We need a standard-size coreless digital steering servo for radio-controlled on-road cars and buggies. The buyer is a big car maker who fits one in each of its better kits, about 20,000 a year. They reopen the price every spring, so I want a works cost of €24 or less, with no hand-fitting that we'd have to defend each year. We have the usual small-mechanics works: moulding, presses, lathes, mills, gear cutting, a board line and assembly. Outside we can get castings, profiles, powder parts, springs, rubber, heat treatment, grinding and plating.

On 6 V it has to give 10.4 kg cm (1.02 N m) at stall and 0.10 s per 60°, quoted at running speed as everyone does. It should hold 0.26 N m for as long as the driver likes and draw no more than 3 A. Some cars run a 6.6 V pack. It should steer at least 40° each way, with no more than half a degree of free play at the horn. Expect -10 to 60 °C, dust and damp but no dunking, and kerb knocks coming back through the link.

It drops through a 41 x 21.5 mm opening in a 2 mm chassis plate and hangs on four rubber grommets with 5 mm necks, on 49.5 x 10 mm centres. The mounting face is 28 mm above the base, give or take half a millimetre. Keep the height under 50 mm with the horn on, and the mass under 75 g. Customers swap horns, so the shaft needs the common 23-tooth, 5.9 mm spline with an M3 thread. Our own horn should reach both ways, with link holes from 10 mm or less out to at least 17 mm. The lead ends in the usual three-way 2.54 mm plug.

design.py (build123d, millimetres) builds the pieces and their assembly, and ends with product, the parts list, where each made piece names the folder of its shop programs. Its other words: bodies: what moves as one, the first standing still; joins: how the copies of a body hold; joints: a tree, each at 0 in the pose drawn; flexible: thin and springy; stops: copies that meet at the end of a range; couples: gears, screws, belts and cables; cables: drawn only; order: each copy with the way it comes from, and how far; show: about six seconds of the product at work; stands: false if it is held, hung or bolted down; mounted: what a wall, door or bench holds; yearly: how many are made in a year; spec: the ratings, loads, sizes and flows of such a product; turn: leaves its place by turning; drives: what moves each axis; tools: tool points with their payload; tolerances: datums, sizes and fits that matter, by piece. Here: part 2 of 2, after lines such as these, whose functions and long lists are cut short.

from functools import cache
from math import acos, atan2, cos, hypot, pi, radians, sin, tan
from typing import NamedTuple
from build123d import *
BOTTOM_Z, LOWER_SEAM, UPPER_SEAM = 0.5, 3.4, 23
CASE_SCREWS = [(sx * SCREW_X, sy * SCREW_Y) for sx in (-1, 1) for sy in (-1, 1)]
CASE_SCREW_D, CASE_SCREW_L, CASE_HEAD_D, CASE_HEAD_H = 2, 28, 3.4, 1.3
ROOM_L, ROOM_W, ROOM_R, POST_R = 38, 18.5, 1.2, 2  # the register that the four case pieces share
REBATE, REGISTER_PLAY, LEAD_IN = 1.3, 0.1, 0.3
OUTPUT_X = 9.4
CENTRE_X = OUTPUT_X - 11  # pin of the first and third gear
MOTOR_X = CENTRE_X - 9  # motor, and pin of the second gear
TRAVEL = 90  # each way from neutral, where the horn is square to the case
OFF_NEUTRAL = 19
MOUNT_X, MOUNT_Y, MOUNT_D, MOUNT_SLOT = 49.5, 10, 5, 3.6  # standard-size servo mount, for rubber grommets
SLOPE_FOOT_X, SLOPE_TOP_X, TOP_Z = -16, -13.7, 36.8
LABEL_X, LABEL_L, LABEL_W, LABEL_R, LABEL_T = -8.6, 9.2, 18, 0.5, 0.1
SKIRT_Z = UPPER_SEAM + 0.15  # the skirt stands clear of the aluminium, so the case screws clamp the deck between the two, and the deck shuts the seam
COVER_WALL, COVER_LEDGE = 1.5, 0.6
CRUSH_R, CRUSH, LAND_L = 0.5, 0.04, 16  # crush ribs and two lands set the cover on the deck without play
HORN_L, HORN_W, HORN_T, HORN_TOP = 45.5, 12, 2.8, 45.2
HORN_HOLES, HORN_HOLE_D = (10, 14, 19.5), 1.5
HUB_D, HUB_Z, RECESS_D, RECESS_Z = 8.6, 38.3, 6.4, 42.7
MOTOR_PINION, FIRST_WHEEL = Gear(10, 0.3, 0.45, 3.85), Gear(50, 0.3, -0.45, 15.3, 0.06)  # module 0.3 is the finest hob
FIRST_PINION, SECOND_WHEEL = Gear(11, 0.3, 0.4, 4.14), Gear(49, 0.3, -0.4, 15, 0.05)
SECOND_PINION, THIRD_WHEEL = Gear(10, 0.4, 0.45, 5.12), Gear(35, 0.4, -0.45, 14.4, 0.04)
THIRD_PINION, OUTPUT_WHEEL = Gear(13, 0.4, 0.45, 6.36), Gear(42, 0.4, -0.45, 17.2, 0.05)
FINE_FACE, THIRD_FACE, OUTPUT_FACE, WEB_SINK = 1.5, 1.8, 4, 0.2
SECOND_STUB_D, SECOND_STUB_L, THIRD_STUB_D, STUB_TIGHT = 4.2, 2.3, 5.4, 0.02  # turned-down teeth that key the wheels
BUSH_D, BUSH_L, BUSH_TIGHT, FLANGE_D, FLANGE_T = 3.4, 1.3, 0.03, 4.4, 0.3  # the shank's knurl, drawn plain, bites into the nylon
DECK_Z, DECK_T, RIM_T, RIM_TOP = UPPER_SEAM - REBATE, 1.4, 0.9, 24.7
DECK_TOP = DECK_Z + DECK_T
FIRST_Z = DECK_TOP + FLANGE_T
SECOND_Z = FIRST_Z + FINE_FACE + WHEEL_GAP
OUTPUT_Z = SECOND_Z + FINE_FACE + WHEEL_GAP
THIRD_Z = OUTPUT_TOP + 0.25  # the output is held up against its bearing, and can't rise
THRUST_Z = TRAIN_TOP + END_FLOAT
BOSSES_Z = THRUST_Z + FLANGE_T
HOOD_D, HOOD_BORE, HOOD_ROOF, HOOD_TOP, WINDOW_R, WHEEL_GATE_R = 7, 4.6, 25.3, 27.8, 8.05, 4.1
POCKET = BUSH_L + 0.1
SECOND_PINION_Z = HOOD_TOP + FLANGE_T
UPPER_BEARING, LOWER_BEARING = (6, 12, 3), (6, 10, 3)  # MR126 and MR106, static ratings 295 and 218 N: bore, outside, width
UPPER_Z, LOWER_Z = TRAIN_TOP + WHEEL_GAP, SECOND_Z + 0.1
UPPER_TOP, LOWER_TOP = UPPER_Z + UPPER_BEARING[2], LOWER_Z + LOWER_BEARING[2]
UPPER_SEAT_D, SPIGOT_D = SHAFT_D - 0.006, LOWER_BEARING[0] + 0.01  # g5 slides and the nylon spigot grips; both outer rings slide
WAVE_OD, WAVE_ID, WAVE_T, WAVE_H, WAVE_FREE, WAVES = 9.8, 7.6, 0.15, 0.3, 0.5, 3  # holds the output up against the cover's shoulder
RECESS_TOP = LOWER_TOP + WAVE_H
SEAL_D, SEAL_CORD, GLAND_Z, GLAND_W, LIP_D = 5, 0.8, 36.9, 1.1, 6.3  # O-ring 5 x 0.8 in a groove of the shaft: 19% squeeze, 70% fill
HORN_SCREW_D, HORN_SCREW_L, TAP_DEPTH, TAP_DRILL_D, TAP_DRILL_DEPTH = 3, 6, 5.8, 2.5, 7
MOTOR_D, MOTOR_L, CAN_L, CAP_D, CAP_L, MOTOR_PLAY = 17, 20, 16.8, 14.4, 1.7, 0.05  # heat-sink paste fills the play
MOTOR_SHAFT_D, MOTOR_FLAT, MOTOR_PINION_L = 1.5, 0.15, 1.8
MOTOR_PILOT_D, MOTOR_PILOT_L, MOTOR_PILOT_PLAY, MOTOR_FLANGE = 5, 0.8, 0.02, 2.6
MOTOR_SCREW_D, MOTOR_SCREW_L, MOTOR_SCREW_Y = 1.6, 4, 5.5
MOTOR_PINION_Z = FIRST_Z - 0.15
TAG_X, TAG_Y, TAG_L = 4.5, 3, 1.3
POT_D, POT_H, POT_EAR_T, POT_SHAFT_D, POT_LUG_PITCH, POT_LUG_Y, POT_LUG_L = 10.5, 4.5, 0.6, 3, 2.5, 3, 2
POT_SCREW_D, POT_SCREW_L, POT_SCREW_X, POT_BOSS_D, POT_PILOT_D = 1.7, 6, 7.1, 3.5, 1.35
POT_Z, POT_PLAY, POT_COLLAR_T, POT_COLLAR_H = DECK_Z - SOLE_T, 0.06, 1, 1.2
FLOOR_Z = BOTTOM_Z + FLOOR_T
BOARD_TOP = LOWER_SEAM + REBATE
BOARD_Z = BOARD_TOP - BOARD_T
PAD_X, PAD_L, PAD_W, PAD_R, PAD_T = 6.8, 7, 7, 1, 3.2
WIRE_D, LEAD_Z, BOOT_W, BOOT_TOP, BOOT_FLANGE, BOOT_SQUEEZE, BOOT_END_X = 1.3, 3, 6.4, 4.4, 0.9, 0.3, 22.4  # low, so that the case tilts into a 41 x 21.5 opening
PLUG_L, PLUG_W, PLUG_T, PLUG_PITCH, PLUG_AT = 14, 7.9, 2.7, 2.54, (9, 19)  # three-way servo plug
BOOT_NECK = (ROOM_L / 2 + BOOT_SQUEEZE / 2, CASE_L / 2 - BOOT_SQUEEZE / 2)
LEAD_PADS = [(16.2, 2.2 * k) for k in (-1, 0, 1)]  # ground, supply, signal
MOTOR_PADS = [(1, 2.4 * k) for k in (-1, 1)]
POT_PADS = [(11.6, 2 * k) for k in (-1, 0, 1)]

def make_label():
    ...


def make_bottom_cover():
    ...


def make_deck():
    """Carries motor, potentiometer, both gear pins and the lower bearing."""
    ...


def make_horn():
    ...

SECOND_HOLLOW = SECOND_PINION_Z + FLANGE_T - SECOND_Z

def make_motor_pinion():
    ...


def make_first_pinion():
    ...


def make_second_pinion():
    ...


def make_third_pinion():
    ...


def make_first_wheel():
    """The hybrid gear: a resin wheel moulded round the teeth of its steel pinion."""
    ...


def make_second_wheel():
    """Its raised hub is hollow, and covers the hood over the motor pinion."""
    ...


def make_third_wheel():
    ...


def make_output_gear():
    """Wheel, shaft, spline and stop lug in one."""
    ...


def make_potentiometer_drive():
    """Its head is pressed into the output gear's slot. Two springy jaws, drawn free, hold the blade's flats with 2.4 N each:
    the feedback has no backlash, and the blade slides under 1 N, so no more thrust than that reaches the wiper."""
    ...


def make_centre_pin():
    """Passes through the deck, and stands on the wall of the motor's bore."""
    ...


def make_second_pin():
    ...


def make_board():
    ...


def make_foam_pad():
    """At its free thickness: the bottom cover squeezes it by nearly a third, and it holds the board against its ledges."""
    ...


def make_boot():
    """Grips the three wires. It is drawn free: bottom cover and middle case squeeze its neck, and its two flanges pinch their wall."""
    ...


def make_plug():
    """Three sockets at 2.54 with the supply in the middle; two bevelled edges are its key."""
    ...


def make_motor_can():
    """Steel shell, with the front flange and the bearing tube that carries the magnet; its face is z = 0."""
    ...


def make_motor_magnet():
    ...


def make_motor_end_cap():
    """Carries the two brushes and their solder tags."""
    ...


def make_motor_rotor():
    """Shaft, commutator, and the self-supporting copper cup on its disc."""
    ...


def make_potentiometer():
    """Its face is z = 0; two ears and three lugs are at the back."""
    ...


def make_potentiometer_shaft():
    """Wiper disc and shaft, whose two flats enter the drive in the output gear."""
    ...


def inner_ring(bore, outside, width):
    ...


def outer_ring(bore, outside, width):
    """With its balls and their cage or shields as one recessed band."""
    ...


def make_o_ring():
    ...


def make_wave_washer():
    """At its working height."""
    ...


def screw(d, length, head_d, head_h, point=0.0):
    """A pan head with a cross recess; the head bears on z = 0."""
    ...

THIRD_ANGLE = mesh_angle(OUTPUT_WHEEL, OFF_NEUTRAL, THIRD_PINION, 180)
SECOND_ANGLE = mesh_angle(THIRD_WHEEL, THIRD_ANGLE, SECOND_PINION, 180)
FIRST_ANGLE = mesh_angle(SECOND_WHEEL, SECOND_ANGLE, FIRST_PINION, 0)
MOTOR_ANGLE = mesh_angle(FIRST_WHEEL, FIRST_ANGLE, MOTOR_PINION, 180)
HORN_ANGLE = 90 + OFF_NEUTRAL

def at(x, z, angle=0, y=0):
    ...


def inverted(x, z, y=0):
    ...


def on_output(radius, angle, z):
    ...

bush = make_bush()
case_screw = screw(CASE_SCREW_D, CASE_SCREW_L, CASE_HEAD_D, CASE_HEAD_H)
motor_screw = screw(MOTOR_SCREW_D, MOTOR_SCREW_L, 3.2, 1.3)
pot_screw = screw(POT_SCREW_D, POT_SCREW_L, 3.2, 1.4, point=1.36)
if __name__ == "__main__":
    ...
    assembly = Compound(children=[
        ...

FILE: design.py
        at(0, 0) * make_bottom_cover(),  # Bottom cover-1
        at(0, 0) * make_deck(),  # Deck-1
        at(LABEL_X, TOP_Z - LABEL_T) * make_label(),  # Label-1
        *[inverted(x, CASE_HEAD_H, y) * case_screw for x, y in CASE_SCREWS],  # Case screw
        *[inverted(x, z) * bush for x, z in ((CENTRE_X, FIRST_Z), (MOTOR_X, SECOND_PINION_Z))],  # Bush
        *[at(x, THRUST_Z) * bush for x in (CENTRE_X, MOTOR_X)],  # Bush
        at(CENTRE_X, DECK_Z) * make_centre_pin(),  # Centre pin-1
        at(MOTOR_X, HOOD_TOP - POCKET) * make_second_pin(),  # Second pin-1
        at(MOTOR_X, DECK_Z) * make_motor_can(),  # Motor can-1
        at(MOTOR_X, DECK_Z) * make_motor_magnet(),  # Motor magnet-1
        at(MOTOR_X, DECK_Z) * make_motor_end_cap(),  # Motor end cap-1
        at(MOTOR_X, DECK_Z, MOTOR_ANGLE) * make_motor_rotor(),  # Motor rotor-1
        *[at(MOTOR_X, DECK_TOP, y=side * MOTOR_SCREW_Y) * motor_screw for side in (-1, 1)],  # Motor screw, thread lock
        at(MOTOR_X, MOTOR_PINION_Z, MOTOR_ANGLE) * make_motor_pinion(),  # Motor pinion-1
        at(CENTRE_X, FIRST_Z, FIRST_ANGLE) * make_first_pinion(),  # First pinion-1
        at(CENTRE_X, FIRST_Z, FIRST_ANGLE) * make_first_wheel(),  # First wheel-1
        at(MOTOR_X, SECOND_PINION_Z, SECOND_ANGLE) * make_second_pinion(),  # Second pinion-1
        at(MOTOR_X, SECOND_Z, SECOND_ANGLE) * make_second_wheel(),  # Second wheel-1
        at(CENTRE_X, OUTPUT_Z, THIRD_ANGLE) * make_third_pinion(),  # Third pinion-1
        at(CENTRE_X, THIRD_Z, THIRD_ANGLE) * make_third_wheel(),  # Third wheel-1
        at(OUTPUT_X, 0, OFF_NEUTRAL) * make_output_gear(),  # Output gear-1
        at(OUTPUT_X, LOWER_Z) * inner_ring(*LOWER_BEARING),  # Lower bearing inner ring-1
        at(OUTPUT_X, LOWER_Z) * outer_ring(*LOWER_BEARING),  # Lower bearing outer ring-1
        at(OUTPUT_X, LOWER_TOP) * make_wave_washer(),  # Wave washer-1
        at(OUTPUT_X, UPPER_Z) * inner_ring(*UPPER_BEARING),  # Upper bearing inner ring-1
        at(OUTPUT_X, UPPER_Z) * outer_ring(*UPPER_BEARING),  # Upper bearing outer ring-1
        at(OUTPUT_X, GLAND_Z + GLAND_W / 2) * make_o_ring(),  # Shaft O-ring-1
        at(OUTPUT_X, 0, HORN_ANGLE) * make_horn(),  # Horn-1
        at(OUTPUT_X, RECESS_Z, 15) * screw(HORN_SCREW_D, HORN_SCREW_L, 5.6, 2.4),  # Horn screw, thread lock-1
        at(OUTPUT_X, RECESS_TOP, OFF_NEUTRAL) * make_potentiometer_drive(),  # Potentiometer drive-1
        at(OUTPUT_X, POT_Z) * make_potentiometer(),  # Potentiometer-1
        at(OUTPUT_X, POT_Z, OFF_NEUTRAL) * make_potentiometer_shaft(),  # Potentiometer shaft-1
        *[inverted(OUTPUT_X + side * POT_SCREW_X, POT_Z - POT_H - POT_EAR_T) * pot_screw for side in (-1, 1)],  # Potentiometer screw
        at(0, BOARD_Z) * make_board(),  # Control board-1
        at(PAD_X, FLOOR_Z) * make_foam_pad(),  # Foam pad-1
        at(0, 0) * make_boot(),  # Lead boot-1
        at(PLUG_AT[0], 0, y=PLUG_AT[1]) * make_plug(),  # Plug-1
    ])


def wire(d, colour, *way):
    return {"d": d, "finish": f"{colour} plastic", "through": [["case", list(spot), list(heading)] for spot, heading in way]}


def lead_wire(k, colour):
    """From under the board through the boot, and round behind the case to the plug; the lead is drawn short."""
    y, bend = k * WIRE_D, 5.4
    turn_x, back_y = BOOT_END_X + bend - y, PLUG_AT[1]
    return wire(WIRE_D, colour,
                ((*LEAD_PADS[k + 1], BOARD_Z), (1, -0.4 * k, -0.65)),
                ((BOOT_NECK[0] - BOOT_FLANGE, y, LEAD_Z), (1, 0, 0)),
                ((BOOT_END_X, y, LEAD_Z), (1, 0, 0)),
                ((turn_x, bend, LEAD_Z - 0.3), (0, 1, -0.05)),
                ((turn_x, back_y - 8, LEAD_Z - 0.6), (0, 1, -0.05)),
                ((BOOT_END_X + bend - 8, back_y - y, PLUG_T / 2 + 0.3), (-1, 0, -0.05)),
                ((PLUG_AT[0], back_y - k * PLUG_PITCH, PLUG_T / 2), (-1, 0, 0)))


def motor_wire(k, colour):
    side = 2 * k - 1
    return wire(0.9, colour,
                ((MOTOR_X + TAG_X, side * TAG_Y, DECK_Z - CAN_L - CAP_L - 0.8), (1, 0, 0)),
                ((*MOTOR_PADS[k], BOARD_Z), (1, -0.1 * side, 0.45)))


def pot_wire(k, colour):
    """Folded into a loop, which lets the board come out of the case for soldering."""
    x, bend_y, high, low = OUTPUT_X - k * POT_LUG_PITCH, -4.8, POT_Z - POT_H - POT_EAR_T - POT_LUG_L + 0.4, 8.2 + 0.8 * k
    return wire(0.6, colour,
                ((x, POT_LUG_Y, high), (0, -1, 0)),
                ((x, bend_y, high), (0, -1, 0)),
                ((x, bend_y - (high - low) / 2, (high + low) / 2), (0, 0, -1)),
                ((x, bend_y, low), (0, 1, 0)),
                ((*POT_PADS[k + 1], BOARD_TOP), (0, 0, -1)))


def hinge(name, moves, x, **more):
    return {"name": name, "type": "hinge", "on": "case", "moves": moves, "at": [x, 0, OUTPUT_Z], "axis": [0, 0, 1], **more}


def made(folder, material, finish, **more):
    return {"folder": folder, "material": material, "finish": finish, **more}


def mesh(follows, drive, pinion, wheel, between):
    return {"follows": follows, "drive": drive, "ratio": -wheel.teeth / pinion.teeth, "between": between}


def located(x, z, d, size=None):
    """A seat on the centre line. Deck and cover have theirs cut in one set-up each, so every centre distance holds +-0.03."""
    return {"at": [x, 0, z], "d": d, "position": 0.03, **({"size": size} if size else {})}


def placed(x, y, z, band=0.03):
    """A face that sets the gears' end float, the wave washer's height or the gap at the seam."""
    return {"at": [x, y, z], "place": band}


def runs_true(d, z, band=0.005):
    """One side of a wheel's press fit."""
    return {"features": [{"at": [0, 0, z], "d": d, "size": [-band, band], "position": 0.04}]}


def put(*copies, way=(0, 0, 1), travel=25):
    return {"put": list(copies), "from": list(way), "travel": travel}


BELOW = (0, 0, -1)
STALL_NM, MOTOR_STALL_MNM = 1.02, 5.6
MOTOR = f"coreless DC motor {MOTOR_D} x {MOTOR_L}, flatted shaft {MOTOR_SHAFT_D}, 6 V, 3 A at stall, 28500 rpm, {MOTOR_STALL_MNM} mNm, bonded NdFeB magnet (Br 0.65 T)"
POTENTIOMETER = "servo potentiometer 5k linear, 220 degrees, flatted 3 mm shaft"
UPPER, LOWER = "ball bearing MR126 6 x 12 x 3, open", "ball bearing MR106ZZ 6 x 10 x 3"
GEAR_STEEL, CASE_STEEL = "alloy steel 42CrMo4", "case-hardening steel 16MnCr5"  # all four gears of the last two meshes are hardened
OUTER_HOLE = on_output(HORN_HOLES[-1], HORN_ANGLE, HORN_TOP - HORN_T / 2)

product = {
    "name": "Coreless digital RC steering servo, standard size",
    "yearly": 20000,
    "pieces": {
        "Middle case": made("middle_case", "aluminium 6063-T6", "black anodised"),
        "Gear cover": made("gear_cover", "PA6-GF30", "#2b2b30 plastic"),
        "Bottom cover": made("bottom_cover", "PA6-GF30", "#2b2b30 plastic"),
        "Deck": made("deck", "PA6-GF30", "#2b2b30 plastic"),
        "Horn": made("horn", "PA6-GF30", "#1c1c1e plastic"),
        "Label": made("label", "PET", "#d9a94a plastic"),
        "Bush": made("bush", "brass C360", "brass"),
        "Centre pin": made("centre_pin", "bearing steel 100Cr6", "steel"),
        "Second pin": made("second_pin", "bearing steel 100Cr6", "steel"),
        "Motor pinion": made("motor_pinion", "brass C360", "brass"),
        "First pinion": made("first_pinion", GEAR_STEEL, "steel"),
        "First wheel": made("first_wheel", "acetal (POM)", "white plastic"),
        "Second pinion": made("second_pinion", CASE_STEEL, "steel"),
        "Second wheel": made("second_wheel", "brass C360", "brass"),
        "Third pinion": made("third_pinion", CASE_STEEL, "steel"),
        "Third wheel": made("third_wheel", CASE_STEEL, "steel"),
        "Output gear": made("output_gear", GEAR_STEEL, "steel"),
        "Potentiometer drive": made("potentiometer_drive", "acetal (POM)", "white plastic", flexible=True),
        "Control board": made("control_board", "FR4", "green plastic"),
        "Foam pad": made("foam_pad", "foam", "dark grey foam"),
        "Lead boot": made("lead_boot", "rubber NBR", "black rubber"),
        "Motor can": {"bought": MOTOR, "material": "steel", "finish": "steel", "grams": 7.5,
                      "threads": [{"male": False, "d": MOTOR_SCREW_D, "pitch": 0.35, "from": [0, side * MOTOR_SCREW_Y, 0], "to": [0, side * MOTOR_SCREW_Y, -MOTOR_FLANGE]} for side in (-1, 1)]},
        "Motor magnet": {"bought": MOTOR, "material": "steel", "finish": "grey paint", "grams": 8},
        "Motor end cap": {"bought": MOTOR, "material": "PBT-GF30", "finish": "black plastic", "grams": 0.7},
        "Motor rotor": {"bought": MOTOR, "material": "copper", "finish": "copper", "grams": 2.8},  # its shaft is steel
        "Potentiometer": {"bought": POTENTIOMETER, "material": "PBT-GF30", "finish": "#2f6b45 plastic", "grams": 1},
        "Potentiometer shaft": {"bought": POTENTIOMETER, "material": "brass", "finish": "brass", "grams": 0.8},
        "Upper bearing inner ring": {"bought": UPPER, "material": "steel", "finish": "steel", "grams": 0.4},
        "Upper bearing outer ring": {"bought": UPPER, "material": "steel", "finish": "steel", "grams": 0.85},
        "Lower bearing inner ring": {"bought": LOWER, "material": "steel", "finish": "steel", "grams": 0.25},
        "Lower bearing outer ring": {"bought": LOWER, "material": "steel", "finish": "steel", "grams": 0.5},
        "Wave washer": {"bought": f"wave spring washer {WAVE_OD} x {WAVE_ID} x {WAVE_T}, free height {WAVE_FREE}, 10 N", "material": "spring steel", "finish": "bright steel",
                        "grams": 0.035, "flexible": True},
        "Shaft O-ring": {"bought": f"ORING {SEAL_D}x{SEAL_CORD}", "material": "rubber NBR"},
        "Case screw": {"bought": "thread-forming pan head screw M2 x 28, small head, cross recess", "material": "steel", "finish": "blackened steel", "grams": 0.65,
                       "threads": [{"male": True, "d": CASE_SCREW_D, "pitch": -0.4, "from": [0, 0, 10 - CASE_SCREW_L], "to": [0, 0, -CASE_SCREW_L]}]},
        "Motor screw, thread lock": {"bought": f"ISO7045 M{MOTOR_SCREW_D}x{MOTOR_SCREW_L}"},
        "Potentiometer screw": {"bought": f"TAPPING {POT_SCREW_D}x{POT_SCREW_L}"},
        "Horn screw, thread lock": {"bought": f"ISO7045 M{HORN_SCREW_D}x{HORN_SCREW_L}", "finish": "blackened steel"},
        "Plug": {"bought": "keyed servo plug, 3 ways at 2.54, 3 A", "material": "PA6", "finish": "#24489a plastic", "grams": 0.6},  # its three crimped contacts are not drawn
    },
    "bodies": {
        "case": ["Middle case-1"],
        "output": ["Output gear-1", "Horn-1", "Horn screw, thread lock-1", "Upper bearing inner ring-1", "Lower bearing outer ring-1",
                   "Wave washer-1", "Shaft O-ring-1", "Potentiometer drive-1", "Potentiometer shaft-1"],
        "third gear": ["Third pinion-1", "Third wheel-1"],
        "second gear": ["Second pinion-1", "Second wheel-1"],
        "first gear": ["First pinion-1", "First wheel-1"],
        "rotor": ["Motor rotor-1", "Motor pinion-1"],
    },
    "joins": [
        ["Bush-1", "Deck-1", "press"], ["Bush-2", "Deck-1", "press"], ["Bush-3", "Gear cover-1", "press"], ["Bush-4", "Gear cover-1", "press"],
        ["Gear cover-1", "Deck-1", "press"],
        ["Motor pinion-1", "Motor rotor-1", "glue"],
        ["First wheel-1", "First pinion-1", "overmould"],
        ["Second wheel-1", "Second pinion-1", "press"],
        ["Third wheel-1", "Third pinion-1", "press"],
        ["Lower bearing inner ring-1", "Deck-1", "press"],
        ["Potentiometer drive-1", "Output gear-1", "press"], ["Potentiometer drive-1", "Potentiometer shaft-1", "clamp"],
        # label and pad are self-adhesive
        ["Label-1", "Gear cover-1", "glue"],
        ["Foam pad-1", "Bottom cover-1", "glue"],
    ],
    "joints": [
        hinge("output", "output", OUTPUT_X, range=[-TRAVEL - OFF_NEUTRAL, TRAVEL - OFF_NEUTRAL]),  # stop to stop; a normal command uses half of it
        hinge("third gear", "third gear", CENTRE_X),
        hinge("second gear", "second gear", MOTOR_X),
        hinge("first gear", "first gear", CENTRE_X),
        hinge("rotor", "rotor", MOTOR_X),
    ],
    "stops": [{"joint": "output", "at": side * TRAVEL - OFF_NEUTRAL, "between": ["Output gear-1", "Deck-1"]} for side in (-1, 1)],
    "couples": [
        mesh("third gear", "output", THIRD_PINION, OUTPUT_WHEEL, ["Third pinion-1", "Output gear-1"]),
        mesh("second gear", "third gear", SECOND_PINION, THIRD_WHEEL, ["Second pinion-1", "Third wheel-1"]),
        mesh("first gear", "second gear", FIRST_PINION, SECOND_WHEEL, ["First pinion-1", "Second wheel-1"]),
        mesh("rotor", "first gear", MOTOR_PINION, FIRST_WHEEL, ["Motor pinion-1", "First wheel-1"]),
    ],
    # 5.6 mN m x 252 x 92% (bridge) x 81% (gears) gives 1.05 N m at stall; a quarter of it may last. 28,500 rpm / 252 gives 679 degrees a second,
    # and 620 with the drag of gears, seal and bridge. The 0.10 s per 60 degrees is this running speed, as servos are rated.
    "drives": [{"joint": "output", "by": ["Motor can-1", "Motor rotor-1"], "rated": 0.26, "peak": STALL_NM, "speed": 600, "brake": False}],
    "tools": [{"on": "Horn-1", "at": OUTER_HOLE, "payload_kg": 1.35}],
    # Rails: +6V, 6 to 6.6 V and 3 A at stall, from the speed controller by the plug's middle socket and the 22 AWG lead to J1 and shunt R12;
    #        +3V3, 10 mA, from regulator U2 for controller U1, current amplifier U3 and the potentiometer.
    # Motor: bridge Q1 to Q4 (5 A), by the pads M1 and two 24 AWG wires. Potentiometer: U1's converter, by the pads RV1 and three wires.
    # Overload: U1 reads R12 through U3 and chops the bridge at 3 A, at 6.6 V and on reversal too; after 1 s of stall it folds back to 0.9 A.
    # Command: 1 to 2 ms pulses by the lead's blue wire to U1, which is programmed at TP1 to TP3. No brake, fan or stop button: cutting the supply stops it.
    "cables": [
        *[lead_wire(k, colour) for k, colour in ((-1, "black"), (0, "red"), (1, "blue"))],
        *[motor_wire(k, colour) for k, colour in enumerate(("red", "black"))],
        *[pot_wire(k, colour) for k, colour in ((-1, "black"), (0, "white"), (1, "red"))],
    ],
    "order": [
        put("Middle case-1"),
        {"group": "motor", "steps": [put("Motor can-1", "Motor magnet-1", "Motor end cap-1", "Motor rotor-1"), put("Motor pinion-1")]},
        {"group": "deck", "steps": [
            put("Deck-1"), put("Bush-1", "Bush-2"),
            put("@motor", way=BELOW), put("Motor screw, thread lock-1", "Motor screw, thread lock-2"),
            put("Potentiometer-1", "Potentiometer shaft-1", way=BELOW), put("Potentiometer screw-1", "Potentiometer screw-2", way=BELOW)]},
        # the motor's can, smeared with heat-sink paste, slides into its bore and so locates the deck
        put("@deck", travel=30),
        {"group": "first gear", "steps": [put("First pinion-1"), put("First wheel-1")]},  # the two leave the mould as one
        # the first wheel is tipped in under the hood before its pin goes through it; teeth, pins and O-ring go in greased
        {"put": ["@first gear"], "turn": {"at": [MOTOR_X + 2.6, 0, FIRST_Z + FINE_FACE], "axis": [0, 1, 0], "angle": -24}, "path": [[2.3, 0, 1.1], [0, 0, 20]]},
        put("Centre pin-1", "Second pin-1"),
        {"group": "second gear", "steps": [put("Second wheel-1"), put("Second pinion-1")]},
        put("@second gear"),
        put("Lower bearing inner ring-1", "Lower bearing outer ring-1"),
        # grease holds the wave washer in its recess; the potentiometer's blade stands in view, and is set to neutral before the gear goes over it
        {"group": "output gear", "steps": [put("Output gear-1"), put("Potentiometer drive-1", "Wave washer-1", way=BELOW)]},
        put("@output gear"),
        {"group": "third gear", "steps": [put("Third pinion-1"), put("Third wheel-1")]},
        put("@third gear"),
        put("Upper bearing inner ring-1", "Upper bearing outer ring-1"),
        put("Shaft O-ring-1"),
        {"group": "gear cover", "steps": [put("Gear cover-1"), put("Bush-3", "Bush-4", way=BELOW)]},
        put("@gear cover"),
        # the cover's crush ribs keep the gearbox shut while the case is turned over
        # boot, lead and plug come as one, with the lead and the potentiometer's wires soldered to the board before it is seated;
        # the motor's wires follow, from below; the plug is listed last
        put("Lead boot-1", way=BELOW),
        put("Control board-1", way=BELOW),
        {"group": "bottom cover", "steps": [put("Bottom cover-1"), put("Foam pad-1")]},
        put("@bottom cover", way=BELOW),
        put("Case screw-1", "Case screw-2", "Case screw-3", "Case screw-4", way=BELOW, travel=35),
        put("Label-1"), put("Horn-1"), put("Horn screw, thread lock-1"), put("Plug-1"),
    ],
    "show": [
        {"move": {"output": -OFF_NEUTRAL}, "seconds": 0.6},
        {"move": {"output": 45 - OFF_NEUTRAL}, "seconds": 0.7},
        {"move": {"output": -45 - OFF_NEUTRAL}, "seconds": 1},
        {"move": {"output": 85 - OFF_NEUTRAL}, "seconds": 1.2},
        {"move": {"output": -85 - OFF_NEUTRAL}, "seconds": 1.5},
        {"move": {"output": 0}, "seconds": 1},
    ],
    "stands": False,
    "mounted": ["Gear cover-1"],
    "tolerances": {
        "Deck": {"datums": [[0, ROOM_W / 2 - 0.5, RIM_TOP], [MOTOR_X - (MOTOR_PILOT_D + MOTOR_PILOT_PLAY) / 2, 0, DECK_Z + 0.5], [0, REGISTER_PLAY - ROOM_W / 2, UPPER_SEAM]],
                 "features": [located(CENTRE_X, DECK_TOP - 0.5, BUSH_D), located(MOTOR_X, HOOD_TOP - 0.5, BUSH_D), located(OUTPUT_X, LOWER_Z + 1, SPIGOT_D, [-0.008, 0.008]),
                              placed(CENTRE_X, 2, DECK_TOP), placed(MOTOR_X, 2, HOOD_TOP), placed(OUTPUT_X, 3.25, LOWER_Z), placed(-15, 3, DECK_Z, 0.06)]},
        "Gear cover": {"datums": [[0, (ROOM_W - COVER_LEDGE) / 2, RIM_TOP], [0, REGISTER_PLAY + CRUSH - ROOM_W / 2, RIM_TOP - 0.5], [-ROOM_L / 2, 0, RIM_TOP - 0.5]],
                       "features": [*[located(x, BOSSES_Z + 0.7, BUSH_D) for x in (MOTOR_X, CENTRE_X)], located(OUTPUT_X, UPPER_TOP - 1, UPPER_BEARING[1], "H7"),
                                    placed(MOTOR_X, 2, BOSSES_Z), placed(OUTPUT_X, 5.6, UPPER_TOP), placed(0, ROOM_W / 2 + 0.6, SKIRT_Z, 0.05)]},
        "Middle case": {"datums": [[0, ROOM_W / 2 + 0.6, UPPER_SEAM]], "features": [placed(-15, 8, DECK_Z)]},
        "Second pinion": runs_true(SECOND_STUB_D, SECOND_STUB_L / 2, 0.012),
        "Second wheel": runs_true(SECOND_STUB_D - STUB_TIGHT, SECOND_HOLLOW + 1),
        "Third pinion": runs_true(THIRD_STUB_D, THIRD_Z - OUTPUT_Z + THIRD_FACE / 2, 0.012),
        "Third wheel": runs_true(THIRD_STUB_D - STUB_TIGHT, THIRD_FACE / 2),
    },
    "spec": {
        "use": "vehicle",
        "celsius": [-10, 60],
        "mates": [["Gear cover-1", f"holes {MOUNT_X} x {MOUNT_Y}"]],
        "work": [{"drive": "rotor", "by": "motor", "out": "output", "travel": 2 * TRAVEL, "newtons": 1000 * STALL_NM, "rated": MOTOR_STALL_MNM}],
        "grams": 66,
        "volts": 6,
        "watts": 18,
        "loads": [{"joint": "output", "newton_metres": STALL_NM}],
    },
}
